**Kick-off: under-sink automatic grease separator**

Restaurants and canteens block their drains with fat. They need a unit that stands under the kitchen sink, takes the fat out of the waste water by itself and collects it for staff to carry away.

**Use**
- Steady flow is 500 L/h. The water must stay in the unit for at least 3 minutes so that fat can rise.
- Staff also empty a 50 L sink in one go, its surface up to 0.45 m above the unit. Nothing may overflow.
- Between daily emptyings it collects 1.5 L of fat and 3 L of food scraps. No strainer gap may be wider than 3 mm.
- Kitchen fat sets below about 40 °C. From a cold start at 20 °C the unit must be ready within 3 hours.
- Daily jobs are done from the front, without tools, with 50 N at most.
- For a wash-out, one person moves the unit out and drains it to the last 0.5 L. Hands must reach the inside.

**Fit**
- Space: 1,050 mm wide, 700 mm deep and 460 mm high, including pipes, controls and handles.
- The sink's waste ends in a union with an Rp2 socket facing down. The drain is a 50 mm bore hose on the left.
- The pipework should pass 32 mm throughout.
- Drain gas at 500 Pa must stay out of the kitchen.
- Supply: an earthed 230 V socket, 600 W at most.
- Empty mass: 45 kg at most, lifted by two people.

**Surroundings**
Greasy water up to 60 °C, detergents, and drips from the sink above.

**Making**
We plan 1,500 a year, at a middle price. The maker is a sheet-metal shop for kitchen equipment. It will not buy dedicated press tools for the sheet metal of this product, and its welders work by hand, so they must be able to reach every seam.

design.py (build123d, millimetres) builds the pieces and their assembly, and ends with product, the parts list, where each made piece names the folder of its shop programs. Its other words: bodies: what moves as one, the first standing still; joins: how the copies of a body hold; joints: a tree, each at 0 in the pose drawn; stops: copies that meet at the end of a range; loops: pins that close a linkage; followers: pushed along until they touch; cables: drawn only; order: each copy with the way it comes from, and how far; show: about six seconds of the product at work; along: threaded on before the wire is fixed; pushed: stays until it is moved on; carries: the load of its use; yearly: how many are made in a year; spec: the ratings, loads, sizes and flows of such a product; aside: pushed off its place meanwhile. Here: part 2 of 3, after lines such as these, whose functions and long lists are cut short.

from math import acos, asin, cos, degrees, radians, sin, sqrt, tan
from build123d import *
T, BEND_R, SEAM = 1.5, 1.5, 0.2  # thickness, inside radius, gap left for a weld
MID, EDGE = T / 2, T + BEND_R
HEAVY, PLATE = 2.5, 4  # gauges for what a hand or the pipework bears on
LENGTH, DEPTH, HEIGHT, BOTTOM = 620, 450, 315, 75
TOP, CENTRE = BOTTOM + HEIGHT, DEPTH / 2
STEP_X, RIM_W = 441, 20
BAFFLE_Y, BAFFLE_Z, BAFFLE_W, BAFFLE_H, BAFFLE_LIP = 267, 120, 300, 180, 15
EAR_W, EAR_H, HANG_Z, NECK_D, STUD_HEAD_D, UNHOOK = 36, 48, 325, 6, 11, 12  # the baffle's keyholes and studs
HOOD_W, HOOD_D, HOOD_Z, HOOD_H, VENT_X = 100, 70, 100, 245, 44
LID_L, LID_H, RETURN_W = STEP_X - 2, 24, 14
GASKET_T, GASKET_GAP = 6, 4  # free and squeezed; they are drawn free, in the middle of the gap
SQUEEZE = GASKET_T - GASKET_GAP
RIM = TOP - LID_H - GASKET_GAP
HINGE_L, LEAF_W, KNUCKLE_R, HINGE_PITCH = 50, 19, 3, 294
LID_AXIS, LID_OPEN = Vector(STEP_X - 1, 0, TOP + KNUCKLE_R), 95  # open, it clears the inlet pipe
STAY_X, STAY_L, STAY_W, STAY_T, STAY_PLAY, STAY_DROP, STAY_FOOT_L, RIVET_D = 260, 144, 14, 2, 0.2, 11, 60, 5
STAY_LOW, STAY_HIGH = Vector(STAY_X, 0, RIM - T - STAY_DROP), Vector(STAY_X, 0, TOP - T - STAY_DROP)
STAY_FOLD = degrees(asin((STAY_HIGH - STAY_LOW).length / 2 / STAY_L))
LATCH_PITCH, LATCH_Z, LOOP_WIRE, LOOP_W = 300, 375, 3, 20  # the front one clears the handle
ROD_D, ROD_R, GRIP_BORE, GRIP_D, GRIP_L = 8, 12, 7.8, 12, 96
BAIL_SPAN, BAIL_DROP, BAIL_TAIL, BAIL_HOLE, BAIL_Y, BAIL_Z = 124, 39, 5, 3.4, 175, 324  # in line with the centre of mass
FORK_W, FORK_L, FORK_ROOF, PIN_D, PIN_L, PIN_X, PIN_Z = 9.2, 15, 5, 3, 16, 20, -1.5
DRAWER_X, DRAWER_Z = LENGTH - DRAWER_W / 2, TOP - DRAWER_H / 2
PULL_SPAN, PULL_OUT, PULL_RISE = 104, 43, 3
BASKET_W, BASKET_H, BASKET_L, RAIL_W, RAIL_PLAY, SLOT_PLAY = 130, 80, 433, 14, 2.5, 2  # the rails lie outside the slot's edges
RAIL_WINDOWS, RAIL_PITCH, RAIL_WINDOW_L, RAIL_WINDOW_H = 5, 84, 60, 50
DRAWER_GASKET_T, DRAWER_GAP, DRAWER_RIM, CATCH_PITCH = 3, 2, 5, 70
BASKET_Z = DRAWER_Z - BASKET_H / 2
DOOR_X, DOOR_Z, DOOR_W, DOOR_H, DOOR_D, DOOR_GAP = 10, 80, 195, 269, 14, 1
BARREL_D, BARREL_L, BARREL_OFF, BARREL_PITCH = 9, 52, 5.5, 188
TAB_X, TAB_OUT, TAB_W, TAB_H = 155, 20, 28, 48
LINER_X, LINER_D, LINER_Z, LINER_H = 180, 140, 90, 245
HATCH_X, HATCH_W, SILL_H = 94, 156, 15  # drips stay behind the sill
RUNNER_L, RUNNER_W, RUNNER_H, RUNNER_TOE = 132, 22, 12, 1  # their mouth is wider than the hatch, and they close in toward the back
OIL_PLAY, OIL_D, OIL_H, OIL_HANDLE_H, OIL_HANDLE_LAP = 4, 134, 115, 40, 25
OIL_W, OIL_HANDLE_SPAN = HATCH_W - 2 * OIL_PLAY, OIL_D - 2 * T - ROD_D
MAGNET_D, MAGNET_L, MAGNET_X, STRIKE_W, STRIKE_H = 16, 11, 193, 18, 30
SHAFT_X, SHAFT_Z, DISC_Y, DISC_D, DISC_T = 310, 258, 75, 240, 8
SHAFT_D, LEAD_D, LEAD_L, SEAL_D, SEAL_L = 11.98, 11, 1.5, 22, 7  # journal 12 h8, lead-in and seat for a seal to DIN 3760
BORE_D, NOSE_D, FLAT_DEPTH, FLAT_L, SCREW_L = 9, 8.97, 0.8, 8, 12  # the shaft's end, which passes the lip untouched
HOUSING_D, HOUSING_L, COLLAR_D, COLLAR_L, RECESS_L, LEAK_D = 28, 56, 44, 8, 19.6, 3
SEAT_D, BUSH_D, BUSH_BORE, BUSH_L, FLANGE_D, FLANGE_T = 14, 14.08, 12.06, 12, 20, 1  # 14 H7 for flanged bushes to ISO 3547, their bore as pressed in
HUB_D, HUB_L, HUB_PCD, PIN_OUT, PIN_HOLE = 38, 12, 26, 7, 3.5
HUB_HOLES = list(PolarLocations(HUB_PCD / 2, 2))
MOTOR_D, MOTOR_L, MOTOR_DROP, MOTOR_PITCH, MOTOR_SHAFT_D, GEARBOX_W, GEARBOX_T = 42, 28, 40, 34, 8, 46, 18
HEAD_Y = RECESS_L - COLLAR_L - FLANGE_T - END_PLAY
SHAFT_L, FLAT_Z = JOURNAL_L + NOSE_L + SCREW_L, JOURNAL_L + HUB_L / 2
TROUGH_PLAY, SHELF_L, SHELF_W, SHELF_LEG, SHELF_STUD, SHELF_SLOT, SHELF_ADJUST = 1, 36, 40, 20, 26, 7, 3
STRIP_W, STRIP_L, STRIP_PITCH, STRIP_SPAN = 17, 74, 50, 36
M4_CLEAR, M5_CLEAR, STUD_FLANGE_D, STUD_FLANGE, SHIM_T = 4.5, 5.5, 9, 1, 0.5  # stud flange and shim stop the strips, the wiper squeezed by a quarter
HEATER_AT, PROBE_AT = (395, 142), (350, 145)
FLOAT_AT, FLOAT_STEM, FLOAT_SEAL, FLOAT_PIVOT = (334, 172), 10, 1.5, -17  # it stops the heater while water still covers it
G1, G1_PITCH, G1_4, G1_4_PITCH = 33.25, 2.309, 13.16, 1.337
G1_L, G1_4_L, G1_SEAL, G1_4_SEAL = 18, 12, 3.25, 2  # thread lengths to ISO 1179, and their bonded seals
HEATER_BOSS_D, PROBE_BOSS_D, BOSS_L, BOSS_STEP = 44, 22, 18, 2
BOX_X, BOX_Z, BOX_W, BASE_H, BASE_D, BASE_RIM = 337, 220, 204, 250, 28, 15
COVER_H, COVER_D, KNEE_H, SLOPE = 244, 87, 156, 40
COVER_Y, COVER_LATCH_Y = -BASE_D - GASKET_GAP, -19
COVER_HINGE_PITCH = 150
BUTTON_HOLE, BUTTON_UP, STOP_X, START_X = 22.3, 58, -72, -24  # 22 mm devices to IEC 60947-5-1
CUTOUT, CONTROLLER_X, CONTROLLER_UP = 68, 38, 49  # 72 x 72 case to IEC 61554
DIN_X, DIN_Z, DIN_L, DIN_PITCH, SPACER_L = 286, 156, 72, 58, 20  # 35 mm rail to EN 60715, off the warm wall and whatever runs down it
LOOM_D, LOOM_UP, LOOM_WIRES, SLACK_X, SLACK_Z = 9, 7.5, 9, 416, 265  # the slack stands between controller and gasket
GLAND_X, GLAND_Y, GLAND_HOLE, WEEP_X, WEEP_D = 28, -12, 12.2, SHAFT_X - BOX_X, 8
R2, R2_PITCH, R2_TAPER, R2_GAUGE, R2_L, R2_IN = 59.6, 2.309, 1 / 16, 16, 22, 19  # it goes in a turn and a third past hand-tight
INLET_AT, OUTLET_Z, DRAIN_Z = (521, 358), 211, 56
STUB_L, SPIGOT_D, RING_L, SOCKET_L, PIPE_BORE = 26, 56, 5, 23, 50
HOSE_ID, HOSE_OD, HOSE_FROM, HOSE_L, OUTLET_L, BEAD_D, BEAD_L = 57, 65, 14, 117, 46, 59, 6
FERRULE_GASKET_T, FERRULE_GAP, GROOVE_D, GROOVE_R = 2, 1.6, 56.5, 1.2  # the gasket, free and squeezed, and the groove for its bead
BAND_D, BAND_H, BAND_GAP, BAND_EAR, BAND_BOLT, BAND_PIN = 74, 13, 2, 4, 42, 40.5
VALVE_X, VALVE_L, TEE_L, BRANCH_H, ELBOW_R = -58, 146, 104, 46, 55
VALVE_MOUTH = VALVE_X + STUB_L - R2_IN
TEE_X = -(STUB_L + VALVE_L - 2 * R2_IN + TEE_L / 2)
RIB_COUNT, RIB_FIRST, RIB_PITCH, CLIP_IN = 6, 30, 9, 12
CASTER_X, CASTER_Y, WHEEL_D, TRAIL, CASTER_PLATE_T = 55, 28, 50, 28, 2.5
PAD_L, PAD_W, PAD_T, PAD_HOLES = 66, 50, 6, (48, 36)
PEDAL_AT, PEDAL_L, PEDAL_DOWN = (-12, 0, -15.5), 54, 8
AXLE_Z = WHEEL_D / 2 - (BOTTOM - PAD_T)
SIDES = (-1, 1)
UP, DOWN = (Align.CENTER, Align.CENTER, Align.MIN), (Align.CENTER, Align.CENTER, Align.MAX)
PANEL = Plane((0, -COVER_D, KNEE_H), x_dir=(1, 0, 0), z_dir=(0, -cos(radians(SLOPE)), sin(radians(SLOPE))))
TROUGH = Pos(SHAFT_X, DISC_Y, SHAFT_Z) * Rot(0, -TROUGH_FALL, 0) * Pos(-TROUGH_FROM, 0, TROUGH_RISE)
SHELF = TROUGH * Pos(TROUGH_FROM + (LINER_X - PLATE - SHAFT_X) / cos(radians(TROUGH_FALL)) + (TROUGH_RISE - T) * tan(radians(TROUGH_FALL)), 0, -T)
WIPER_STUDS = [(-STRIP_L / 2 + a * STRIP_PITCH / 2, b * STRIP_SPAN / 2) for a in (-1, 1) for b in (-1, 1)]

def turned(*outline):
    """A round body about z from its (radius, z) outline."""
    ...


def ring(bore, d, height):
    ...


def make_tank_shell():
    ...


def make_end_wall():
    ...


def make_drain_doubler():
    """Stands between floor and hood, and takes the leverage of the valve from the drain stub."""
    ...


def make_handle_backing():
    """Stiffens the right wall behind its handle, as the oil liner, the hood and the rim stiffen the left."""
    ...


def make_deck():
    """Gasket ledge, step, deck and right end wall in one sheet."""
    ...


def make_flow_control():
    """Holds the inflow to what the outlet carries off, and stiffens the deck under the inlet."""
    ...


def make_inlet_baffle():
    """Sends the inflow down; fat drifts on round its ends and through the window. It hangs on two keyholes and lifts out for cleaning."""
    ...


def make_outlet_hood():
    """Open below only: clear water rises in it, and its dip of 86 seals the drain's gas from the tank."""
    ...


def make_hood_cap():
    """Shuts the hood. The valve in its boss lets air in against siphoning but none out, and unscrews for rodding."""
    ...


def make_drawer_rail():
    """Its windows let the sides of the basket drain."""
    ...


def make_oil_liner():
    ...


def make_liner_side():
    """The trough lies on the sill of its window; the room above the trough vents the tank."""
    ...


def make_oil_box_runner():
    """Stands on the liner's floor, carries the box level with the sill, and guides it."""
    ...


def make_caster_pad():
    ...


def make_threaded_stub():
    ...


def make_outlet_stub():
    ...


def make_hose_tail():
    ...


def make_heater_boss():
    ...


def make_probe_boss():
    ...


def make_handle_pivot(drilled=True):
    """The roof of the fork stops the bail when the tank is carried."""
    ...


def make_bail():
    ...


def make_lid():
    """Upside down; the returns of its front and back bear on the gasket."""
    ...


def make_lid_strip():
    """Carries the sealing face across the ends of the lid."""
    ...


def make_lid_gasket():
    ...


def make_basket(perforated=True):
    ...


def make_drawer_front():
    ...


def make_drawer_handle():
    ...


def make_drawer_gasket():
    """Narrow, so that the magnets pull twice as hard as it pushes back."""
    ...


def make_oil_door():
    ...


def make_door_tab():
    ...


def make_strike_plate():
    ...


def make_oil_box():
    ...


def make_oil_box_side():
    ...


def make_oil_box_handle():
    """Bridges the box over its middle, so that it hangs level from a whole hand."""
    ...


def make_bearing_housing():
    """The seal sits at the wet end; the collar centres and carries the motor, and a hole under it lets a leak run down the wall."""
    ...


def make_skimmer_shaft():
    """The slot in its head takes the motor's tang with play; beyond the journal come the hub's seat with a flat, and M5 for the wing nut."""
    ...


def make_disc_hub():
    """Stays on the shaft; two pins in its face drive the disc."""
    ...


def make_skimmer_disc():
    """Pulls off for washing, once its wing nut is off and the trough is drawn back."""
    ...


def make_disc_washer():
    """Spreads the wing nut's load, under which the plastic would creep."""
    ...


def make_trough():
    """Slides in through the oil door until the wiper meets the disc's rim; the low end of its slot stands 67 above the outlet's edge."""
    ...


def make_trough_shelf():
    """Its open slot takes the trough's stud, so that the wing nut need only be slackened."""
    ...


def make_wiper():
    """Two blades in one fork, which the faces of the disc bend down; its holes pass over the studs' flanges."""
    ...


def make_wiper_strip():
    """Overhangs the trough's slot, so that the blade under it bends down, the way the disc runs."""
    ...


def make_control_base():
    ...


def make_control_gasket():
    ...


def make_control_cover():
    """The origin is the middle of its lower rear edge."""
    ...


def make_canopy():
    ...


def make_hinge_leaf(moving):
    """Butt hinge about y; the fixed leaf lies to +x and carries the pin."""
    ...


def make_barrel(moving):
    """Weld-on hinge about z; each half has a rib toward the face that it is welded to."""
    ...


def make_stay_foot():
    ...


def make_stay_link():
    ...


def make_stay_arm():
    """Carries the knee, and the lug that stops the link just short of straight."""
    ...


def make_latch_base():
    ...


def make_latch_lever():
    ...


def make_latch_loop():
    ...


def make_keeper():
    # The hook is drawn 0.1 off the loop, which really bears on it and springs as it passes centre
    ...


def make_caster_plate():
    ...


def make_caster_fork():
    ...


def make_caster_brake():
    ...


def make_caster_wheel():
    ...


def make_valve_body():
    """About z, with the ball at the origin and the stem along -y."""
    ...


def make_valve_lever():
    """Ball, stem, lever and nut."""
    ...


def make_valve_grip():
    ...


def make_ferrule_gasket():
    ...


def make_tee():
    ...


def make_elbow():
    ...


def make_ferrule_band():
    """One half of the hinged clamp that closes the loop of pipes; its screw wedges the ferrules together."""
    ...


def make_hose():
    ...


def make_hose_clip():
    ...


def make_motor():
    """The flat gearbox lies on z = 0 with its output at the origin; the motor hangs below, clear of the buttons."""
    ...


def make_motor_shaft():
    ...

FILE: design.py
def make_bush():
    with BuildPart() as part:
        Cylinder(BUSH_D / 2, BUSH_L - FLANGE_T, align=UP)
        chamfer(part.edges().sort_by(Axis.Z)[-1], 0.5)
        Cylinder(FLANGE_D / 2, FLANGE_T, align=DOWN)
        Hole(BUSH_BORE / 2)
    return part.part


def make_lip_seal():
    return turned((SEAL_D / 2, 0), (SEAL_D / 2, SEAL_L), (9, SEAL_L), (9, 2), (7.5, 2), (7.5, 6), (6.5, 6), (5.7, 5), (6.5, 3), (6.5, 0))

def plug_in(thread, length, flats, head_d, head_l):
    """A screw-in sensor, heater or valve: thread below z = 0, hexagon and cap above."""
    with BuildPart() as part:
        Cylinder(thread / 2, length, align=DOWN)
        with BuildSketch():
            RegularPolygon(flats / 2, 6, major_radius=False)
        extrude(amount=8)
        with Locations((0, 0, 8)):
            Cylinder(head_d / 2, head_l, align=UP)
    return part.part


def make_heater():
    with BuildPart() as part:
        add(plug_in(G1, G1_L, 41, 40, 40))
        with BuildLine(Plane.XZ) as path:
            Line((-10, -G1_L), (-10, -310))
            ThreePointArc((-10, -310), (0, -320), (10, -310))
            Line((10, -310), (10, -G1_L))
        with BuildSketch(Plane.XY.offset(-G1_L)), Locations((-10, 0)):
            Circle(4)
        sweep(path=path.line)
        Cylinder(3, 295, align=DOWN)  # the pocket in which its cut-out feels the whole element
    return part.part


def make_probe():
    with BuildPart() as part:
        add(plug_in(G1_4, G1_4_L, 19, 10, 12))
        Cylinder(3, 58, align=DOWN)
    return part.part


def make_float_switch():
    """Its stem passes the wall from the tank's side; the reed contact in it opens when the float drops."""
    seat = -T - FLOAT_SEAL
    with BuildPart() as part:
        with BuildSketch(Plane.XY.offset(seat)):
            RegularPolygon(17 / 2, 6, major_radius=False)
        extrude(amount=-5)
        with Locations((0, 0, seat)):
            Cylinder(FLOAT_STEM / 2, 13, align=UP)
            Box(10, 10, 19, align=DOWN)
        with Locations((0, 0, FLOAT_PIVOT)):
            Box(4.4, 10, 12, mode=Mode.SUBTRACT)
            Cylinder(1, 10, rotation=(0, 90, 0))
    return part.part


def make_float():
    """About its pivot."""
    with BuildPart() as part:
        with Locations((0, 0, -9)):
            Cylinder(9, 34, align=DOWN)
        fillet(part.edges().filter_by(GeomType.CIRCLE), 3)
        with Locations((0, 0, -3)):
            Box(4, 6, 12)
        with Locations(Rot(0, 90, 0)):
            Hole(1.05)
    return part.part


def make_air_valve():
    """Its seal ring and flap are left out"""
    with BuildPart() as part:
        add(plug_in(G1, G1_L - 4, 36, 34, 20))
        with Locations((0, 0, 16)):
            Cylinder(11, 40, align=DOWN, mode=Mode.SUBTRACT)
            Cylinder(3, 40, rotation=(90, 0, 0), mode=Mode.SUBTRACT)
    return part.part


def make_weep_valve():
    """A grommet whose lips let drips out and nothing in."""
    return turned((0, -9), (2, -9), (2, T + 1), (5, T + 1), (5, T), (WEEP_D / 2, T), (WEEP_D / 2, 0), (6.5, 0), (6.5, -2), (4, -2), (4, -7), (1, -12), (0, -12))


def make_controller():
    with BuildPart() as part:
        with BuildSketch():
            RectangleRounded(72, 72, 2)
        extrude(amount=5)
        with BuildSketch():
            RectangleRounded(CUTOUT - 0.6, CUTOUT - 0.6, 1)
        extrude(amount=-60)
        with Locations((0, 0, 5)):
            Box(62, 62, 1, mode=Mode.SUBTRACT)
        with Locations((0, 12, 4.5)):  # display
            Box(54, 30, 1, mode=Mode.SUBTRACT)
        with BuildSketch(Plane.XY.offset(4.5)), Locations((0, -22)), GridLocations(14.5, 0, 4, 1):  # keys
            RectangleRounded(12, 12, 1.5)
        extrude(amount=1.5)
    return part.part


def make_controller_clip():
    with BuildPart() as part:
        with BuildSketch():
            RectangleRounded(74, 74, 2)
            RectangleRounded(CUTOUT - 0.6, CUTOUT - 0.6, 1, mode=Mode.SUBTRACT)
        extrude(amount=-10)
    return part.part


def make_button():
    return turned((0, -34), (9.5, -34), (9.5, -20), (11, -20), (11, 0), (14.5, 0), (14.5, 3), (12, 6), (9.6, 6), (9.6, -2), (10.2, -2), (10.2, -6), (0, -6))


def make_button_cap():
    return turned((0, -3.5), (10.1, -3.5), (10.1, -2), (9.5, -2), (9.5, 6.5), (8.5, 7.5), (0, 7.5))


def make_din_rail():
    with BuildPart() as part:
        with BuildSketch(Plane.YZ):
            Polygon((0, 0), (13.5, 0), (13.5, 6.5), (17.5, 6.5), (17.5, 7.5), (12.5, 7.5), (12.5, 1), (0, 1), align=None)
            mirror(about=Plane.YZ)
        extrude(amount=DIN_L / 2, both=True)
        with GridLocations(DIN_PITCH, 0, 2, 1):
            Hole(M4_CLEAR / 2)
    return part.part


def rail_device(height, shoulder, nose):
    """One 18 mm module, whose foot clips behind the lips of the rail."""
    with BuildPart() as part:
        with BuildSketch(Plane.YZ):
            Polygon((0, 7.5), (17.5, 7.5), (17.5, 6.5), (16.7, 6.5), (17.5, 4), (height / 2, 4), (height / 2, shoulder), (20, shoulder), (20, nose), (0, nose), align=None)
            mirror(about=Plane.YZ)
        extrude(amount=9, both=True)
    return part.part


def make_cable_clip():
    with BuildPart() as part:
        Box(18, 18, 2.5, align=UP)
        with Locations(Pos(0, 0, LOOM_UP) * Rot(90, 0, 0)):
            Cylinder(LOOM_D / 2 + 1.2, 8)
            Hole(LOOM_D / 2)
    return part.part


def make_plug():
    with BuildPart() as part:
        Box(38, 30, 22, align=UP)
        fillet(part.edges(), 4)
        with Locations((0, 15, 11)), GridLocations(11, 0, 3, 1):
            Box(1.5, 36, 6)
    return part.part


# ---- Fasteners

def nut(d, flats, height):
    with BuildPart() as part:
        with BuildSketch():
            RegularPolygon(flats / 2, 6, major_radius=False)
            Circle(d / 2, mode=Mode.SUBTRACT)
        extrude(amount=height)
    return part.part


def make_bolt():
    with BuildPart() as part:
        with BuildSketch():
            RegularPolygon(4, 6, major_radius=False)
        extrude(amount=3.5)
        Cylinder(2.5, 8, align=DOWN)
    return part.part


def pan_screw(length):
    return turned((0, -length), (2, -length), (2, 0), (4, 0), (4, 1.4), (2.45, 3.1), (0, 3.1))


def pin(d, length, align):
    with BuildPart() as part:
        Cylinder(d / 2, length, align=align)
    return part.part


def weld_stud(d, length, flange_d):
    return turned((0, 0), (flange_d / 2, 0), (flange_d / 2, STUD_FLANGE), (d / 2, STUD_FLANGE), (d / 2, length), (0, length))


def make_baffle_stud():
    gap = T + SEAM
    return turned((0, 0), (NECK_D / 2, 0), (NECK_D / 2, gap), (STUD_HEAD_D / 2, gap), (STUD_HEAD_D / 2 - 1, gap + 2), (0, gap + 2))


def make_wing_nut():
    with BuildPart() as part:
        Cone(5, 4, 6.5, align=UP)
        with BuildSketch(Plane.XZ):
            Polygon((0, 2.3), (4.5, 2.3), (9.5, 6), (12.5, 11.5), (8.5, 13), (3, 6.5), (0, 6.5), align=None)
            mirror(about=Plane.YZ)
        extrude(amount=1, both=True)
        Hole(5 / 2)
    return part.part


def make_lock_nut():
    with BuildPart() as part:
        add(nut(4, 7, 3.2))
        add(turned((2, 3.2), (3.3, 3.2), (2.8, 5), (2, 5)))
    return part.part


def make_gland():
    with BuildPart() as part:
        add(turned((3.5, -8), (6, -8), (6, 5.5), (8.4, 5.5), (8.4, 16), (6, 22), (3.5, 22)))
        add(nut(12, 15, 3.5))
    return part.part


# ---- Places

def on_front(x, z, y=0):
    """z points out of the front wall, y up."""
    return Pos(x, y, z) * Rot(90, 0, 0)


def on_left(x, z):
    """z points out along the pipework."""
    return Pos(x, CENTRE, z) * Rot(0, -90, 0)


def point(place, *at):
    return tuple((place * Pos(*at)).position)


FLIP = Rot(180, 0, 0)
COVER = Pos(BOX_X, COVER_Y, BOX_Z - COVER_H / 2)
CONTROLLER = COVER * PANEL.location * Pos(CONTROLLER_X, CONTROLLER_UP)
BUTTONS = [COVER * PANEL.location * Pos(x, BUTTON_UP) for x in (STOP_X, START_X)]
HINGES = [*[Pos(LID_AXIS + (0, CENTRE + s * HINGE_PITCH / 2)) for s in SIDES],
          *[Plane((BOX_X + BOX_W / 2 + KNUCKLE_R, COVER_Y + GASKET_GAP / 2, BOX_Z + s * COVER_HINGE_PITCH / 2), (0, 1, 0), (1, 0, 0)).location for s in SIDES]]
LATCHES = [*[Pos(0, CENTRE + s * LATCH_PITCH / 2, LATCH_Z) * Rot(0, 0, 180) for s in SIDES],
           Plane((BOX_X - BOX_W / 2, COVER_LATCH_Y, BOX_Z), (-1, 0, 0), (0, 1, 0)).location]
STAY_Y = (RIM_W + 3.2, DEPTH - RIM_W - 5.4)
ARMS = [on_front(STAY_X, STAY_LOW.Z, y) * Rot(0, 0, STAY_FOLD) for y in STAY_Y]
LINKS = [on_front(STAY_X, STAY_HIGH.Z, y + STAY_T + STAY_PLAY) * Rot(0, 0, -STAY_FOLD) for y in STAY_Y]
STAY_FEET = [Pos(bar.position) * Rot(90, turn, 0) * Pos(0, 0, STAY_T / 2 + STAY_PLAY) for bars in (ARMS, LINKS) for bar, turn in zip(bars, (0, 180))]

BAILS = [Pos(0, BAIL_Y, BAIL_Z) * Rot(0, 0, 180), Pos(LENGTH, BAIL_Y, BAIL_Z)]
PIVOTS = [bail * Pos(0, s * BAIL_SPAN / 2, 0) for bail in BAILS for s in SIDES]
DOOR_MID = DOOR_Z + DOOR_H / 2
DOOR_FACE = -DOOR_GAP - DOOR_D
BARRELS = [Pos(DOOR_X - BARREL_OFF, -BARREL_OFF, DOOR_MID + s * BARREL_PITCH / 2) for s in SIDES]

CASTERS = [Pos(x, y, BOTTOM - PAD_T) for y in (CASTER_Y, DEPTH - CASTER_Y) for x in (CASTER_X, LENGTH - CASTER_X)]
FORKS = [place * Rot(0, 0, turn) for place, turn in zip(CASTERS, (-80, 0, 180, 0))]
RAILS = [Pos(DRAWER_X, CENTRE, DRAWER_Z + RAIL_PLAY / 2) * Rot(0, 0, a) * Pos(-BASKET_W / 2 - RAIL_PLAY, 0, 0) for a in (0, 180)]
BAFFLE = Pos(RAILS[0].position.X - 2 * T, BAFFLE_Y, BAFFLE_Z)
VENT = Pos(T + VENT_X, CENTRE, HOOD_Z + HOOD_H)
OIL_BOX = Pos(HATCH_X, LINER_D - OIL_D, LINER_Z + SILL_H)
RUNNERS = [Pos(HATCH_X + s * (HATCH_W / 2 - MID), (LINER_D - T) / 2, LINER_Z + SILL_H) * Rot(0, 0, 90 + s * (90 + RUNNER_TOE)) for s in SIDES]
SHAFT = Pos(SHAFT_X, HEAD_Y, SHAFT_Z) * Rot(-90, 0, 0)
DISC = Pos(SHAFT_X, DISC_Y - DISC_T / 2, SHAFT_Z) * Rot(-90, 0, 0)
MOTOR, FLOAT = on_front(SHAFT_X, SHAFT_Z, -COLLAR_L), on_front(*FLOAT_AT)
HEATER, PROBE, DIN = on_front(*HEATER_AT, -BOSS_L), on_front(*PROBE_AT, -BOSS_L), on_front(DIN_X, DIN_Z, -STUD_FLANGE - SPACER_L)
BREAKER, TERMINALS = DIN * Pos(-13, 0, 0), DIN * Pos(6, 0, 0)
GLAND = Pos(BOX_X + GLAND_X, GLAND_Y, BOX_Z - BASE_H / 2) * FLIP
EARTHS = [on_front(380, 192), Pos(BOX_X + BOX_W / 2 - T, -75, 175) * Rot(0, -90, 0), on_front(355, 192)]  # bonding, cover and cord
CLIPS = [on_front(412, 202), Plane((BOX_X + BOX_W / 2 - T, -62, 210), (0, -1, 0), (-1, 0, 0)).location]
DIN_STUDS = [on_front(DIN_X + s * DIN_PITCH / 2, DIN_Z) for s in SIDES]
MAGNET = Pos(MAGNET_X, DOOR_FACE + T, DOOR_MID) * Rot(-90, 0, 0)
CATCHES = [Pos(DRAWER_X + s * CATCH_PITCH / 2, BASKET_L - DRAWER_GAP, DRAWER_Z) * Rot(-90, 0, 0) for s in SIDES]
CATCH_OUT = DEPTH - 2 * T - MAGNET_L + DRAWER_GAP - BASKET_L  # set on the studs until the gasket is squeezed
WIPER_POSTS = [TROUGH * Pos(x, y, 0) for x, y in WIPER_STUDS]
TROUGH_STUD = SHELF * Pos(-SHELF_STUD, 0, 0) * FLIP
VALVE, UNION = on_left(VALVE_X, DRAIN_Z), Pos(TEE_X, CENTRE, DRAIN_Z + BRANCH_H + FERRULE_GAP / 2)
BAND = UNION * Rot(0, 0, -15)
PLUG = Pos(520, DEPTH + 120, 0)

if __name__ == "__main__":
    rail, pad, stub, pivot, bail = make_drawer_rail(), make_caster_pad(), make_threaded_stub(), make_handle_pivot(), make_bail()
    lid_strip, box_side, bush, strip = make_lid_strip(), make_oil_box_side(), make_bush(), make_wiper_strip()
    fixed_leaf, moving_leaf, barrel_pin, barrel_cap = make_hinge_leaf(False), make_hinge_leaf(True), make_barrel(False), make_barrel(True)
    latch_base, lever, loop, keeper = make_latch_base(), make_latch_lever(), make_latch_loop(), make_keeper()
    top_plate, fork, wheel, brake, clip = make_caster_plate(), make_caster_fork(), make_caster_wheel(), make_caster_brake(), make_hose_clip()
    foot, arm, link, strike, magnet = make_stay_foot(), make_stay_arm(), make_stay_link(), make_strike_plate(), ring(4, MAGNET_D, MAGNET_L)
    button, cap, button_nut = make_button(), make_button_cap(), nut(22, 27, 4)
    runner, baffle_stud, heater_boss, grip = make_oil_box_runner(), make_baffle_stud(), make_heater_boss(), ring(GRIP_BORE, GRIP_D, GRIP_L)
    band, bolt, wing_nut, lock_nut, m4_nut = make_ferrule_band(), make_bolt(), make_wing_nut(), make_lock_nut(), nut(4, 7, 3.2)
    stud, dowel, cable_clip, lock_washer = weld_stud(4, 10, STUD_FLANGE_D), pin(PIN_D, PIN_L, UP), make_cable_clip(), ring(4.3, 8, 1)
    assembly = Compound(children=[
        Location() * make_tank_shell(),  # Tank shell-1
        Location() * make_end_wall(),  # End wall-1
        Plane.YZ.offset(T).location * make_drain_doubler(),  # Drain doubler-1
        Location() * make_deck(),  # Deck-1
        Pos(LENGTH - T - HEAVY, BAIL_Y, BAIL_Z) * Plane.YZ.location * make_handle_backing(),  # Handle backing-1
        Pos(*INLET_AT, TOP - T - PLATE) * make_flow_control(),  # Flow control-1
        BAFFLE * make_inlet_baffle(),  # Inlet baffle-1
        *[BAFFLE * Pos(T, s * RAIL_PITCH, HANG_Z - BAFFLE_Z) * Rot(0, -90, 0) * baffle_stud for s in SIDES],  # Baffle stud
        Pos(T, CENTRE, HOOD_Z) * make_outlet_hood(),  # Outlet hood-1
        VENT * Pos(-VENT_X, 0, 0) * make_hood_cap(),  # Hood cap-1
        VENT * FLIP * heater_boss,  # Vent boss-1
        VENT * Pos(0, 0, T) * make_air_valve(),  # Air valve-1
        *[place * rail for place in RAILS],  # Drawer rail
        *[place * runner for place in RUNNERS],  # Oil box runner
        Pos(T, T, LINER_Z) * make_oil_liner(),  # Oil liner-1
        Plane.YZ.shift_origin((0, T, LINER_Z)).offset(LINER_X - PLATE).location * make_liner_side(),  # Liner side-1
        *[place * pad for place in CASTERS],  # Caster pad
        *[place * stub for place in (Pos(*INLET_AT, TOP), on_left(0, DRAIN_Z))],  # Threaded stub
        on_left(0, OUTLET_Z) * make_outlet_stub(),  # Outlet stub-1
        on_front(*HEATER_AT) * heater_boss,  # Heater boss-1
        on_front(*PROBE_AT) * make_probe_boss(),  # Probe boss-1
        *[place * pivot for place in PIVOTS],  # Handle pivot
        *[place * Pos(PIN_X, 0, PIN_Z) * bail for place in BAILS],  # Bail
        *[place * Pos(PIN_X, GRIP_L / 2, PIN_Z - BAIL_DROP) * Rot(90, 0, 0) * grip for place in BAILS],  # Bail grip
        *[place * Pos(PIN_X, PIN_L / 2, PIN_Z) * Rot(90, 0, 0) * dowel for place in PIVOTS],  # Bail pin
        Pos(LID_L / 2, CENTRE, TOP) * FLIP * make_lid(),  # Lid-1
        *[Pos(LID_L / 2 + s * (LID_L / 2 - T - RETURN_W / 2), CENTRE, TOP - LID_H) * lid_strip for s in SIDES],  # Lid strip
        Pos(LID_L / 2, CENTRE, RIM - SQUEEZE / 2) * make_lid_gasket(),  # Lid gasket-1
        *[place * fixed_leaf for place in HINGES],  # Fixed leaf
        *[place * moving_leaf for place in HINGES],  # Moving leaf
        *[place * foot for place in STAY_FEET],  # Stay foot
        *[place * arm for place in ARMS],  # Stay arm
        *[place * link for place in LINKS],  # Stay link
        *[place * latch_base for place in LATCHES],  # Latch base
        *[place * lever for place in LATCHES],  # Latch lever
        *[place * loop for place in LATCHES],  # Latch loop
        *[place * keeper for place in LATCHES],  # Keeper
        Pos(DRAWER_X, -DRAWER_GAP, BASKET_Z) * make_basket(),  # Basket-1
        on_front(DRAWER_X, DRAWER_Z, -DRAWER_GAP) * make_drawer_front(),  # Drawer front-1
        Plane((DRAWER_X, -DRAWER_GAP, DRAWER_Z + PULL_RISE), (0, 0, 1), (0, 1, 0)).location * make_drawer_handle(),  # Drawer handle-1
        on_front(DRAWER_X, DRAWER_Z) * make_drawer_gasket(),  # Drawer gasket-1
        Pos(DOOR_X + DOOR_W / 2, DOOR_FACE, DOOR_MID) * Rot(-90, 0, 0) * make_oil_door(),  # Oil door-1
        Pos(TAB_X, DOOR_FACE, DOOR_MID) * make_door_tab(),  # Door tab-1
        *[place * Rot(0, 0, 90) * barrel_pin for place in BARRELS],  # Door hinge pin
        *[place * barrel_cap for place in BARRELS],  # Door hinge cap
        MAGNET * Pos(0, 0, STUD_FLANGE) * magnet,  # Pot magnet-1
        *[place * Pos(0, 0, CATCH_OUT) * magnet for place in CATCHES],  # Pot magnet
        on_front(MAGNET_X, DOOR_MID) * strike,  # Strike plate-1
        *[place * Pos(0, 0, CATCH_OUT + MAGNET_L) * strike for place in CATCHES],  # Strike plate
        OIL_BOX * make_oil_box(),  # Oil box-1
        *[OIL_BOX * Pos(s * (OIL_W / 2 - MID), 0, 0) * Plane.YZ.location * box_side for s in SIDES],  # Oil box side
        OIL_BOX * Pos(0, OIL_D / 2, OIL_H) * FLIP * make_oil_box_handle(),  # Oil box handle-1
        on_front(SHAFT_X, SHAFT_Z) * make_bearing_housing(),  # Bearing housing-1
        Pos(SHAFT_X, RECESS_L - COLLAR_L, SHAFT_Z) * Rot(-90, 0, 0) * bush,  # Bush-1
        on_front(SHAFT_X, SHAFT_Z, HOUSING_L - SEAL_L - FLANGE_T) * bush,  # Bush-2
        Pos(SHAFT_X, HOUSING_L - SEAL_L, SHAFT_Z) * Rot(-90, 0, 0) * make_lip_seal(),  # Lip seal-1
        SHAFT * make_skimmer_shaft(),  # Skimmer shaft-1
        DISC * make_disc_hub(),  # Disc hub-1
        *[DISC * place * Pos(0, 0, PIN_OUT - PIN_L) * dowel for place in HUB_HOLES],  # Drive pin
        SHAFT * Pos(0, FLAT_DEPTH - NOSE_D / 2 - 12, FLAT_Z) * Rot(90, 0, 0) * pin(5, 12, DOWN),  # Hub set screw-1
        DISC * make_skimmer_disc(),  # Skimmer disc-1
        DISC * Pos(0, 0, DISC_T) * make_disc_washer(),  # Disc washer-1
        DISC * Pos(0, 0, DISC_T + HEAVY) * wing_nut,  # Wing nut-1
        SHELF * make_trough_shelf(),  # Trough shelf-1
        TROUGH * make_trough(),  # Trough-1
        TROUGH_STUD * weld_stud(5, 12, 6.5),  # Trough stud-1
        TROUGH_STUD * Pos(0, 0, HEAVY) * wing_nut,  # Wing nut-2
        TROUGH * make_wiper(),  # Wiper-1
        *[TROUGH * Pos(-STRIP_L / 2, s * STRIP_SPAN / 2, STUD_FLANGE + SHIM_T) * strip for s in SIDES],  # Wiper strip
        *[place * Pos(0, 0, STUD_FLANGE) * ring(4.3, 8, SHIM_T) for place in WIPER_POSTS],  # Spacer washer
        *[place * Pos(0, 0, STUD_FLANGE + SHIM_T + T) * lock_nut for place in WIPER_POSTS],  # Lock nut
        *[MOTOR * Pos(s * MOTOR_PITCH / 2, 0, GEARBOX_T) * pan_screw(25) for s in SIDES],  # Motor screw
        MOTOR * make_motor(),  # Gear motor-1
        MOTOR * make_motor_shaft(),  # Motor shaft-1
        HEATER * Pos(0, 0, G1_SEAL) * make_heater(),  # Heater-1
        HEATER * ring(33.9, 42.8, G1_SEAL),  # Heater seal-1
        PROBE * Pos(0, 0, G1_4_SEAL) * make_probe(),  # Probe-1
        PROBE * ring(13.7, 20.6, G1_4_SEAL),  # Probe seal-1
        FLOAT * make_float_switch(),  # Float switch-1
        FLOAT * Pos(0, 0, FLOAT_PIVOT) * make_float(),  # Float-1
        FLOAT * Pos(0, 0, -T - FLOAT_SEAL) * ring(10.7, 16, FLOAT_SEAL),  # Float seal-1
        FLOAT * nut(FLOAT_STEM, 16, 5),  # Float nut-1
        Pos(BOX_X, -BASE_D, BOX_Z) * Rot(-90, 0, 0) * make_control_base(),  # Control base-1
        on_front(BOX_X, BOX_Z, SQUEEZE / 2 - BASE_D) * make_control_gasket(),  # Control gasket-1
        COVER * make_control_cover(),  # Control cover-1
        Pos(BOX_X - 2, 0, BOX_Z + BASE_H / 2) * make_canopy(),  # Canopy-1
        CONTROLLER * make_controller(),  # Controller-1
        CONTROLLER * Pos(0, 0, -T) * make_controller_clip(),  # Controller clip-1
        BUTTONS[0] * button,  # Stop button-1
        BUTTONS[0] * cap,  # Stop cap-1
        BUTTONS[1] * button,  # Start button-1
        BUTTONS[1] * cap,  # Start cap-1
        *[place * Pos(0, 0, -T) * FLIP * button_nut for place in BUTTONS],  # Button nut
        DIN * make_din_rail(),  # Mounting rail-1
        BREAKER * rail_device(80, 48, 70),  # Breaker-1
        TERMINALS * rail_device(48, 30, 42),  # Terminal block-1
        *[place * stud for place in (*DIN_STUDS, MAGNET, *CATCHES, *WIPER_POSTS)],  # Weld stud
        *[place * stud for place in EARTHS],  # Earth stud
        *[place * Pos(0, 0, STUD_FLANGE) * nut(4, 7, SPACER_L) for place in DIN_STUDS],  # Rail spacer
        *[place * Pos(0, 0, STUD_FLANGE + SPACER_L + 1) * pan_screw(8) for place in DIN_STUDS],  # Rail screw
        *[place * Pos(0, 0, STUD_FLANGE + 2) * m4_nut for place in EARTHS],  # Nut
        *[place * Pos(0, 0, CATCH_OUT) * FLIP * m4_nut for place in CATCHES],  # Nut
        *[place * Pos(0, 0, STUD_FLANGE) * ring(4.3, 9, 1) for place in EARTHS],  # Earth lug
        *[place * Pos(0, 0, STUD_FLANGE + 1) * lock_washer for place in EARTHS],  # Lock washer
        *[place * cable_clip for place in CLIPS],  # Cable clip

        GLAND * make_gland(),  # Cable gland-1
        GLAND * Pos(0, 0, -T) * FLIP * nut(12, 18, 6),  # Gland nut-1

        Pos(BOX_X + WEEP_X, GLAND_Y, BOX_Z - BASE_H / 2) * make_weep_valve(),  # Weep valve-1
        PLUG * make_plug(),  # Mains plug-1
        VALVE * make_valve_body(),  # Valve body-1
        VALVE * make_valve_lever(),  # Valve lever-1
        VALVE * make_valve_grip(),  # Valve grip-1
        Pos(TEE_X, CENTRE, DRAIN_Z) * make_tee(),  # Tee-1
        UNION * Pos(0, 0, FERRULE_GAP / 2) * make_elbow(),  # Elbow-1
        UNION * make_ferrule_gasket(),  # Ferrule gasket-1
        *[BAND * Rot(turn, 0, 0) * band for turn in (0, 180)],  # Ferrule band
        BAND * Pos(-BAND_PIN, 0, -4) * pin(PIN_D, 8, UP),  # Band pin-1
        BAND * Pos(BAND_BOLT, -BAND_GAP / 2 - BAND_EAR, 0) * Rot(90, 0, 0) * pan_screw(16),  # Band screw-1
        BAND * Pos(BAND_BOLT, BAND_GAP / 2 + BAND_EAR, 0) * Rot(-90, 0, 0) * m4_nut,  # Nut-6
        on_left(TEE_X - TEE_L / 2, DRAIN_Z) * make_hose_tail(),  # Hose tail-1
        on_left(-HOSE_FROM, OUTLET_Z) * make_hose(),  # Hose-1
        *[on_left(-HOSE_FROM - z, OUTLET_Z) * Rot(0, 0, a) * clip for z, a in ((CLIP_IN, 205), (HOSE_L - CLIP_IN, 60))],  # Hose clip
        *[place * top_plate for place in CASTERS],  # Caster plate
        *[place * fork for place in FORKS],  # Caster fork
        *[place * Pos(-TRAIL, 0, AXLE_Z) * Rot(90, 0, 0) * wheel for place in FORKS],  # Caster wheel
        *[place * Pos(PEDAL_AT) * brake for place in FORKS],  # Caster brake
        *[place * hole * Pos(0, 0, -CASTER_PLATE_T) * FLIP * bolt for place in CASTERS for hole in GridLocations(*PAD_HOLES, 2, 2)],  # Caster bolt
    ])


def copies(name, *numbers):
    return [f"{name}-{n}" for n in numbers]


def made(*names, material="stainless steel 304", finish="stainless steel", **more):
    return {name: {"folder": name.lower().replace(" ", "_"), "material": material, "finish": finish, **more} for name in names}


def bought(what, *names, material="stainless steel 304", finish="stainless steel", **more):
    return {name: {"bought": what, "material": material, "finish": finish, **more} for name in names}


def thread(male, d, pitch, start, end):
    return {"male": male, "d": d, "pitch": pitch, "from": start, "to": end}


def hinge(name, on, at, axis, **more):
    return {"name": name, "type": "hinge", "on": on, "moves": name, "at": at, "axis": axis, **more}


def slide(name, on, axis, at, travel, **more):
    return {"name": name, "type": "slide", "on": on, "moves": name, "at": at, "axis": axis, "range": [0, travel], **more}


def way(place, *along):
    return tuple((place * Pos(*along)).position - place.position)


def put(names, direction, travel, **more):
    return {"put": names if isinstance(names, list) else [names], "from": direction, "travel": travel, **more}


def stay(n):
    return [*copies("Stay foot", n, n + 2), f"Stay arm-{n}", f"Stay link-{n}"]


def stays_aside(first):
    return {name: (0, inward, -28) for n, inward in ((1, 25), (2, -25)) for name in stay(n)[first:]}


def welds(to, *names):
    return [[to, name, "weld"] for name in names]


LEFT, RIGHT, FRONT, BACK, ABOVE, BELOW = (-1, 0, 0), (1, 0, 0), (0, -1, 0), (0, 1, 0), (0, 0, 1), (0, 0, -1)
OUT_OF_PANEL, BEHIND_PANEL = way(CONTROLLER, 0, 0, 1), way(CONTROLLER, 0, 0, -1)
OFF_TROUGH, UNDER_TROUGH = way(TROUGH, 0, 0, 1), way(TROUGH, 0, 0, -1)

BROWN, BLUE, EARTH, GREY = "brown plastic", "blue plastic", "green plastic", "grey plastic"


def wire(finish, *through, d=2.2):
    return {"d": d, "finish": finish, "through": list(through)}


def tank(at, direction):
    return ["tank", at, direction]


def terminal(n, row=-1):
    """Where a wire meets the back of the controller."""
    return ["cover", point(CONTROLLER, 24 - 8 * n, 26 * row, -60), OUT_OF_PANEL]


def loom(n):
    """Wires reach the cover in a slack loop between two clips beside its hinges."""
    u, v, _ = Vector(LOOM_D / 2 - 1.2, 0).rotate(Axis.Z, n * 360 / LOOM_WIRES)
    return [tank(point(CLIPS[0], u, -12, LOOM_UP + v), ABOVE), tank(point(CLIPS[0], u, 8, LOOM_UP + v), ABOVE),
            tank((SLACK_X + u, -24, SLACK_Z + v), FRONT), ["cover", (SLACK_X + u, -44, SLACK_Z + v), FRONT],
            ["cover", point(CLIPS[1], u, 8, LOOM_UP + v), BELOW], ["cover", point(CLIPS[1], u, -8, LOOM_UP + v), BELOW],
            ["cover", (408, -50 + u, 200 + v), LEFT], terminal(n % 7, -1 if n < 7 else 1)]


CORD_END = point(GLAND, 0, 0, -8)
HEATER_CAP = G1_SEAL + 48
MOTOR_LEADS = [point(MOTOR, x, -MOTOR_DROP - 12, GEARBOX_T + MOTOR_L) for x in (-8, 0, 8)]
CABLES = [  # every core has mains insulation and a finger-safe terminal
    wire("black rubber", tank(point(PLUG, 0, -15, 11), FRONT), tank((480, 300, 8), FRONT), tank((400, 45, 58), FRONT),
         tank(point(GLAND, 0, 0, 22), ABOVE), tank(CORD_END, ABOVE), d=6.5),
    # cord to breaker and to its own earth stud
    *[wire(colour, tank(CORD_END, ABOVE), tank((340, -out, 108), LEFT), tank((262, -out, 107), LEFT), tank((244, -out, 125), ABOVE),
           tank((244, -out, 195), ABOVE), tank((258, -out - 4, 212), RIGHT), tank(point(BREAKER, 0, 40, out), BELOW)) for colour, out in ((BROWN, 15), (BLUE, 20))],
    wire(EARTH, tank(CORD_END, ABOVE), tank((364, -8, 160), ABOVE), tank(point(EARTHS[2], 0, -4, 1.3), ABOVE)),
    # earths of heater, motor and cover
    wire(EARTH, tank(point(EARTHS[0], 0, -4, 1.3), BELOW), tank((382, -40, 176), FRONT), tank((390, -80, 162), BELOW), tank(point(HEATER, 0, 8, HEATER_CAP), BACK)),
    wire(EARTH, tank(point(EARTHS[0], 0, 4, 1.3), ABOVE), tank((370, -30, 203), FRONT), tank((340, -64, 204), LEFT), tank(MOTOR_LEADS[2], BACK)),
    wire(EARTH, tank(point(EARTHS[0], 4, 0, 1.3), RIGHT), *loom(6)[:6], ["cover", point(EARTHS[1], 4, 0, 1.3), BELOW]),
    # live through the breaker to the controller, whose relays feed heater and motor
    wire(BROWN, tank(point(BREAKER, 0, -40, 26), BELOW), tank((285, -47, 108), RIGHT), tank((345, -24, 116), RIGHT), tank((415, -12, 112), RIGHT), tank((428, -12, 145), ABOVE), *loom(0)),
    wire(BROWN, tank(point(HEATER, 8, 0, HEATER_CAP), FRONT), tank((405, -66, 172), BACK), tank((408, -20, 174), BACK), *loom(1)),
    wire(BROWN, tank(MOTOR_LEADS[1], FRONT), tank((345, -66, 186), RIGHT), tank((408, -20, 178), BACK), *loom(2)),
    # neutrals
    wire(BLUE, tank(point(BREAKER, 0, -40, 16), BELOW), tank((283, -37, 109), RIGHT), tank(point(TERMINALS, 0, -24, 16), ABOVE)),
    wire(BLUE, tank(point(TERMINALS, 0, -24, 9), BELOW), tank((330, -16, 119), RIGHT), tank((415, -8, 115), RIGHT), tank((426, -8, 145), ABOVE), *loom(3)),
    wire(BLUE, tank(point(HEATER, -8, 0, HEATER_CAP), FRONT), tank((340, -70, 124), LEFT), tank(point(TERMINALS, 0, -24, 24), ABOVE)),
    wire(BLUE, tank(MOTOR_LEADS[0], FRONT), tank((296, -62, 198), BELOW), tank((292, -52, 189), BACK), tank(point(TERMINALS, 0, 24, 24), BELOW)),
    # float switch, probe and buttons; while the float is down the controller holds both relays open
    *[wire(GREY, tank(point(FLOAT, 2 * s, 0, 10), FRONT), tank((360, -28, 176), RIGHT), tank((405, -14, 178), RIGHT), *loom(n), d=1.5) for s, n in ((-1, 7), (1, 8))],
    *[wire(GREY, tank(point(PROBE, 2 * s, 0, 22), FRONT), tank((370, -48, 174), RIGHT), tank((405, -18, 174), BACK), *loom(n), d=1.5) for s, n in ((-1, 4), (1, 5))],
    *[wire(GREY, ["cover", point(place, 4 * s, 0, -34), BEHIND_PANEL], ["cover", (338, -26, 290), RIGHT], terminal(3 + 2 * i + (s > 0), 1), d=1.5)
      for i, place in enumerate(BUTTONS) for s in SIDES],
]
ON_COVER = ["Control cover-1", *copies("Moving leaf", 3, 4), "Latch base-3", "Controller-1", "Controller clip-1", "Stop button-1", "Start button-1",
            *copies("Button nut", 1, 2), "Earth stud-2", "Earth lug-2", "Lock washer-2", "Nut-2", "Cable clip-2"]

product = {
    "name": "Under-sink automatic grease separator",
    "yearly": 1500,
    "pieces": {
        **made("Tank shell", "End wall", "Drain doubler", "Deck", "Handle backing", "Inlet baffle", "Outlet hood", "Drawer rail", "Oil liner", "Liner side",
               "Caster pad", "Outlet stub", "Heater boss", "Probe boss", "Handle pivot", "Bail", "Lid", "Lid strip", "Basket",
               "Drawer front", "Drawer handle", "Oil door", "Door tab", "Oil box", "Oil box side", "Bearing housing",
               "Disc hub", "Disc washer", "Trough", "Wiper strip", "Control base", "Control cover", "Canopy",
               "Flow control", "Hood cap", "Oil box runner", "Oil box handle", "Trough shelf"),
        **made("Vent boss", folder="heater_boss"),
        **made("Skimmer shaft", threads=[thread(True, 5, 0.8, (0, 0, SHAFT_L), (0, 0, SHAFT_L - SCREW_L + 1.5))]),
        **made("Threaded stub", threads=[thread(True, R2, R2_PITCH, (0, 0, STUB_L), (0, 0, STUB_L - R2_L))]),
        **made("Hose tail", threads=[thread(True, R2, R2_PITCH, (0, 0, -R2_IN), (0, 0, R2_L - R2_IN))]),
        **made("Strike plate", material="stainless steel 430"),
        **made("Lid gasket", "Control gasket", material="foam", finish="black rubber"),  # firm closed-cell nitrile, 35 kPa as squeezed, which keeps the toggles over centre
        **made("Drawer gasket", material="foam", finish="black rubber"),  # soft closed-cell nitrile, 10 kPa as squeezed
        **made("Wiper", material="rubber NBR", finish="black rubber"),
        **made("Skimmer disc", material="HDPE", finish="white plastic"),
        **bought("weld-on butt hinge 50 x 38, stainless", "Fixed leaf", "Moving leaf"),
        **bought("weld-on barrel hinge 9 x 52, stainless", "Door hinge pin", "Door hinge cap"),
        **bought("folding lid stay 288 with friction knee, stainless", "Stay foot", "Stay arm", "Stay link"),
        **bought("toggle latch 75 mm with locking eye, stainless", "Latch base", "Latch lever", "Latch loop"),
        **bought("keeper for toggle latch, stainless", "Keeper"),
        **bought("swivel caster 50 mm with brake, stainless, 60 kg", "Caster plate", "Caster fork", "Caster brake"),
        **bought("swivel caster 50 mm with brake, stainless, 60 kg", "Caster wheel", material="PA6", finish="#6e6664 plastic"),
        **bought("ball valve DN50, Rp2 x R2, stainless, PTFE seats", "Valve body",
                 threads=[thread(False, R2, R2_PITCH, (0, 0, VALVE_MOUTH), (0, 0, VALVE_MOUTH + SOCKET_L)),
                          thread(True, R2, R2_PITCH, (0, 0, VALVE_MOUTH + VALVE_L), (0, 0, VALVE_MOUTH + VALVE_L - SOCKET_L))]),
        **bought("ball valve DN50, Rp2 x R2, stainless, PTFE seats", "Valve lever"),
        **bought("ball valve DN50, Rp2 x R2, stainless, PTFE seats", "Valve grip", material="PVC", finish="#0a54a0 plastic"),
        **bought("tee Rp2 with clamp ferrule 64 on the branch, stainless", "Tee",
                 threads=[thread(False, R2, R2_PITCH, (s * TEE_L / 2, 0, 0), (s * (TEE_L / 2 - SOCKET_L), 0, 0)) for s in SIDES]),
        **bought("hose elbow 57 with clamp ferrule 64, stainless", "Elbow"),
        **bought("hinged clamp for ferrules 64, stainless", "Ferrule band", "Band pin"),
        **bought("gasket for ferrules 64, NBR", "Ferrule gasket", material="rubber NBR", finish="black rubber"),
        **bought("air admittance valve G1", "Air valve", material="PP", finish="white plastic", threads=[thread(True, G1, G1_PITCH, (0, 0, 0), (0, 0, 4 - G1_L))]),
        **bought("grip sleeve 12 x 96 for 8 rod", "Bail grip", material="TPE", finish="grey plastic"),
        **bought("wire-reinforced hose 57 x 4", "Hose", material="silicone", finish="#dcdde4 plastic"),
        **bought("worm-drive hose clip 50-70, stainless", "Hose clip"),
        **bought("one-way synchronous gear motor with flat gearbox 230 V 6 W 10 rpm 1.2 Nm, clockwise seen on the shaft's end", "Gear motor", material="steel DC01", finish="zinc steel", grams=380),
        **bought("one-way synchronous gear motor with flat gearbox 230 V 6 W 10 rpm 1.2 Nm, clockwise seen on the shaft's end", "Motor shaft", material="steel C45", finish="steel"),
        **bought("flanged plain bush 12 x 14 x 12", "Bush", material="acetal (POM)", finish="white plastic"),
        **bought("shaft seal 12 x 22 x 7 NBR", "Lip seal", material="rubber NBR", finish="black rubber"),
        **bought("screw-in immersion heater G1 230 V 500 W with thermostat and manual-reset thermal cut-out in a pocket", "Heater", grams=450,
                 threads=[thread(True, G1, G1_PITCH, (0, 0, 0), (0, 0, -G1_L))]),
        **bought("temperature sensor Pt100, screw-in G1/4", "Probe", threads=[thread(True, G1_4, G1_4_PITCH, (0, 0, 0), (0, 0, -G1_4_L))]),
        **bought("side-mounted float switch M10, stainless", "Float switch", threads=[thread(True, FLOAT_STEM, 1.5, (0, 0, 10), (0, 0, -T))]),
        **bought("side-mounted float switch M10, stainless", "Float", grams=5),
        **bought("bonded seal G1", "Heater seal"),  # the nitrile lip of these steel rings is left out
        **bought("bonded seal G1/4", "Probe seal"),
        **bought("bonded seal M10", "Float seal"),
        **bought("temperature controller with timer and level input 72 x 72, IP65 panel seal, 230 V 3 W, two relays 10 A", "Controller", material="PC-ABS V0", finish="black plastic", grams=220),
        **bought("panel mounting clip 72 x 72", "Controller clip", material="PA6", finish="black plastic"),
        **bought("push button 22 mm red IP65", "Stop button", finish="chrome", grams=35, threads=[thread(True, 22, 1, (0, 0, 0), (0, 0, -20))]),
        **bought("push button 22 mm red IP65", "Stop cap", material="PC", finish="#c81414 plastic"),
        **bought("push button 22 mm green IP65", "Start button", finish="chrome", grams=35, threads=[thread(True, 22, 1, (0, 0, 0), (0, 0, -20))]),
        **bought("push button 22 mm green IP65", "Start cap", material="PC", finish="#0a8c5a plastic"),
        **bought("ring nut M22 x 1", "Button nut", threads=[thread(False, 22, 1, (0, 0, 0), (0, 0, 4))]),
        **bought("top-hat rail 35 x 7.5", "Mounting rail", material="galvanised steel DX51D", finish="zinc steel"),
        **bought("residual-current circuit breaker with overcurrent trip 230 V 6 A 30 mA", "Breaker", material="PA6-GF30 V0", finish="light grey plastic", grams=120),
        **bought("neutral terminal block, 4 way, 230 V 16 A", "Terminal block", material="PA6 V0", finish="blue plastic", grams=30),
        **bought("mains plug, earthed, 230 V 10 A", "Mains plug", material="PVC", finish="black plastic"),
        **bought("pot magnet 16 x 11 M4, stainless-clad, 25 N", "Pot magnet", threads=[thread(False, 4, 0.7, (0, 0, 0), (0, 0, MAGNET_L))]),
        **bought("large-flange weld stud M4 x 10, stainless", "Weld stud", "Earth stud", threads=[thread(True, 4, 0.7, (0, 0, 10), (0, 0, STUD_FLANGE))]),
        **bought("weld stud M5 x 12, stainless", "Trough stud", threads=[thread(True, 5, 0.8, (0, 0, 12), (0, 0, STUD_FLANGE))]),
        **bought("weld-on keyhole stud 6 x 11, stainless", "Baffle stud"),
        **bought("hexagon spacer M4 x 20, tapped through, stainless", "Rail spacer", threads=[thread(False, 4, 0.7, (0, 0, 0), (0, 0, SPACER_L))]),
        **bought("duckbill drain grommet 8, NBR", "Weep valve", material="rubber NBR", finish="black rubber"),
        **bought("ring terminal M4", "Earth lug", material="copper", finish="tin"),
        **bought("toothed lock washer DIN 6798 A4.3", "Lock washer"),
        **bought("self-adhesive cable clip 9 mm", "Cable clip", material="PA6", finish="white plastic"),
        **bought("ISO4017 M5x8", "Caster bolt"),
        **bought("ISO7045 M4x25", "Motor screw"),
        **bought("ISO7045 M4x16", "Band screw"),
        **bought("ISO7045 M4x8", "Rail screw"),
        **bought("ISO4026 M5x12", "Hub set screw"),
        **bought("self-locking wing nut M5 with nylon insert, stainless", "Wing nut", threads=[thread(False, 5, 0.8, (0, 0, 0), (0, 0, 6.5))]),
        **bought("ISO4035 M10", "Float nut"),
        **bought("ISO4032 M4", "Nut"),
        **bought("ISO10511 M4", "Lock nut"),
        **bought("small washer 4.3 x 8 x 0.5, stainless", "Spacer washer"),
        **bought("grooved pin ISO 8740 3 x 16, stainless", "Bail pin", "Drive pin"),  # its three raised grooves are left out
        **bought("GLAND M12", "Cable gland", material="PA6", finish="black plastic"),
        **bought("ISO4035 M12x1.5", "Gland nut"),
    },
    "bodies": {
        "tank": [],
        "lid": ["Lid-1", *copies("Lid strip", 1, 2), *copies("Moving leaf", 1, 2), *copies("Keeper", 1, 2), *copies("Stay foot", 3, 4)],
        "cover": ON_COVER,
        "door": ["Oil door-1", "Door tab-1", *copies("Door hinge cap", 1, 2), "Weld stud-3", "Pot magnet-1"],
        "drawer": ["Basket-1", "Drawer front-1", "Drawer handle-1", *copies("Weld stud", 4, 5), *copies("Nut", 4, 5), *copies("Pot magnet", 2, 3)],
        "oil box": ["Oil box-1", *copies("Oil box side", 1, 2), "Oil box handle-1"],
        "skimmer": ["Motor shaft-1", "Skimmer shaft-1", "Disc hub-1", "Skimmer disc-1", "Disc washer-1", *copies("Drive pin", 1, 2), "Hub set screw-1", "Wing nut-1"],
        "float": ["Float-1"],
        "baffle": ["Inlet baffle-1"],
        "valve": ["Valve lever-1", "Valve grip-1"],
        "stop": ["Stop cap-1"],
        "start": ["Start cap-1"],
        **{f"latch {n}": [f"Latch lever-{n}"] for n in (1, 2, 3)},
        **{f"loop {n}": [f"Latch loop-{n}"] for n in (1, 2, 3)},
        **{f"arm {n}": [f"Stay arm-{n}"] for n in (1, 2)},
        **{f"link {n}": [f"Stay link-{n}"] for n in (1, 2)},
        **{f"brake {n}": [f"Caster brake-{n}"] for n in (1, 2, 3, 4)},
        **{f"bail {n}": [f"Bail-{n}", f"Bail grip-{n}"] for n in (1, 2)},
        **{f"swivel {n}": [f"Caster fork-{n}"] for n in (1, 2, 3, 4)},
        **{f"wheel {n}": [f"Caster wheel-{n}"] for n in (1, 2, 3, 4)},
    },
    "joins": [
        # TIG seams, watertight. They also fill the bend reliefs, and the corners of lid, door, basket and control box, which are drawn open
        *welds("Tank shell-1", "End wall-1", "Deck-1", "Oil liner-1", "Liner side-1", "Bearing housing-1", "Heater boss-1", "Probe boss-1", "Control base-1", "Canopy-1"),
        *welds("End wall-1", "Oil liner-1", "Outlet hood-1", "Hood cap-1", "Outlet stub-1", "Threaded stub-2", *copies("Handle pivot", 1, 2)),
        *welds("Hood cap-1", "Outlet hood-1", "Vent boss-1"),
        *welds("Deck-1", "Threaded stub-1", "Flow control-1", *copies("Handle pivot", 3, 4)),
        *welds("Drain doubler-1", "End wall-1", "Tank shell-1", "Outlet hood-1", "Threaded stub-2"),
        *welds("Liner side-1", "Oil liner-1", "Trough shelf-1"),
        *welds("Oil box-1", *copies("Oil box side", 1, 2), "Oil box handle-1"),
        # TIG stitches and stud welds
        *welds("Tank shell-1", *copies("Drawer rail", 1, 2), *copies("Caster pad", 1, 2, 3, 4), *copies("Strike plate", 1, 2, 3),
               *copies("Door hinge pin", 1, 2), *copies("Stay foot", 1, 2), *copies("Weld stud", 1, 2), *copies("Earth stud", 1, 3)),
        *welds("End wall-1", *copies("Latch base", 1, 2)),
        *welds("Oil liner-1", *copies("Oil box runner", 1, 2)),
        *welds("Drawer rail-1", *copies("Baffle stud", 1, 2)),
        *welds("Deck-1", "Handle backing-1", *copies("Fixed leaf", 1, 2)),
        *welds("Lid-1", *copies("Lid strip", 1, 2), *copies("Moving leaf", 1, 2), *copies("Keeper", 1, 2), *copies("Stay foot", 3, 4)),
        *welds("Control base-1", *copies("Fixed leaf", 3, 4), "Keeper-3"),
        *welds("Control cover-1", *copies("Moving leaf", 3, 4), "Latch base-3", "Earth stud-2"),
        *welds("Oil door-1", "Door tab-1", *copies("Door hinge cap", 1, 2), "Weld stud-3"),
        *welds("Drawer front-1", "Basket-1", "Drawer handle-1"),
        *welds("Basket-1", *copies("Weld stud", 4, 5)),
        *welds("Trough-1", *copies("Weld stud", 6, 7, 8, 9), "Trough stud-1"),
        # Bonded, pressed, snapped and clamped
        *[["Lid gasket-1", name, "glue"] for name in ("Tank shell-1", "End wall-1", "Deck-1")],
        ["Drawer gasket-1", "Tank shell-1", "glue"], ["Control gasket-1", "Control base-1", "glue"],
        *[[name, "Bearing housing-1", "press"] for name in ("Bush-1", "Bush-2", "Lip seal-1")],
        *[[name, "Disc hub-1", "press"] for name in copies("Drive pin", 1, 2)],
        *[[f"Bail grip-{n}", f"Bail-{n}", "press"] for n in (1, 2)],
        *[[f"Bail pin-{n}", f"Handle pivot-{n}", "press"] for n in (1, 2, 3, 4)],
        ["Breaker-1", "Mounting rail-1", "snap"], ["Terminal block-1", "Mounting rail-1", "snap"], ["Weep valve-1", "Control base-1", "snap"],
        ["Cable clip-1", "Tank shell-1", "glue"], ["Cable clip-2", "Control cover-1", "glue"],
        ["Controller clip-1", "Controller-1", "clamp"], ["Valve grip-1", "Valve lever-1", "press"],
        ["Hose clip-1", "Hose-1", "clamp"], ["Hose clip-2", "Hose-1", "clamp"], ["Hose-1", "Outlet stub-1", "clamp"], ["Hose-1", "Elbow-1", "clamp"],
        *[[band, pipe, "clamp"] for band in copies("Ferrule band", 1, 2) for pipe in ("Tee-1", "Elbow-1")],
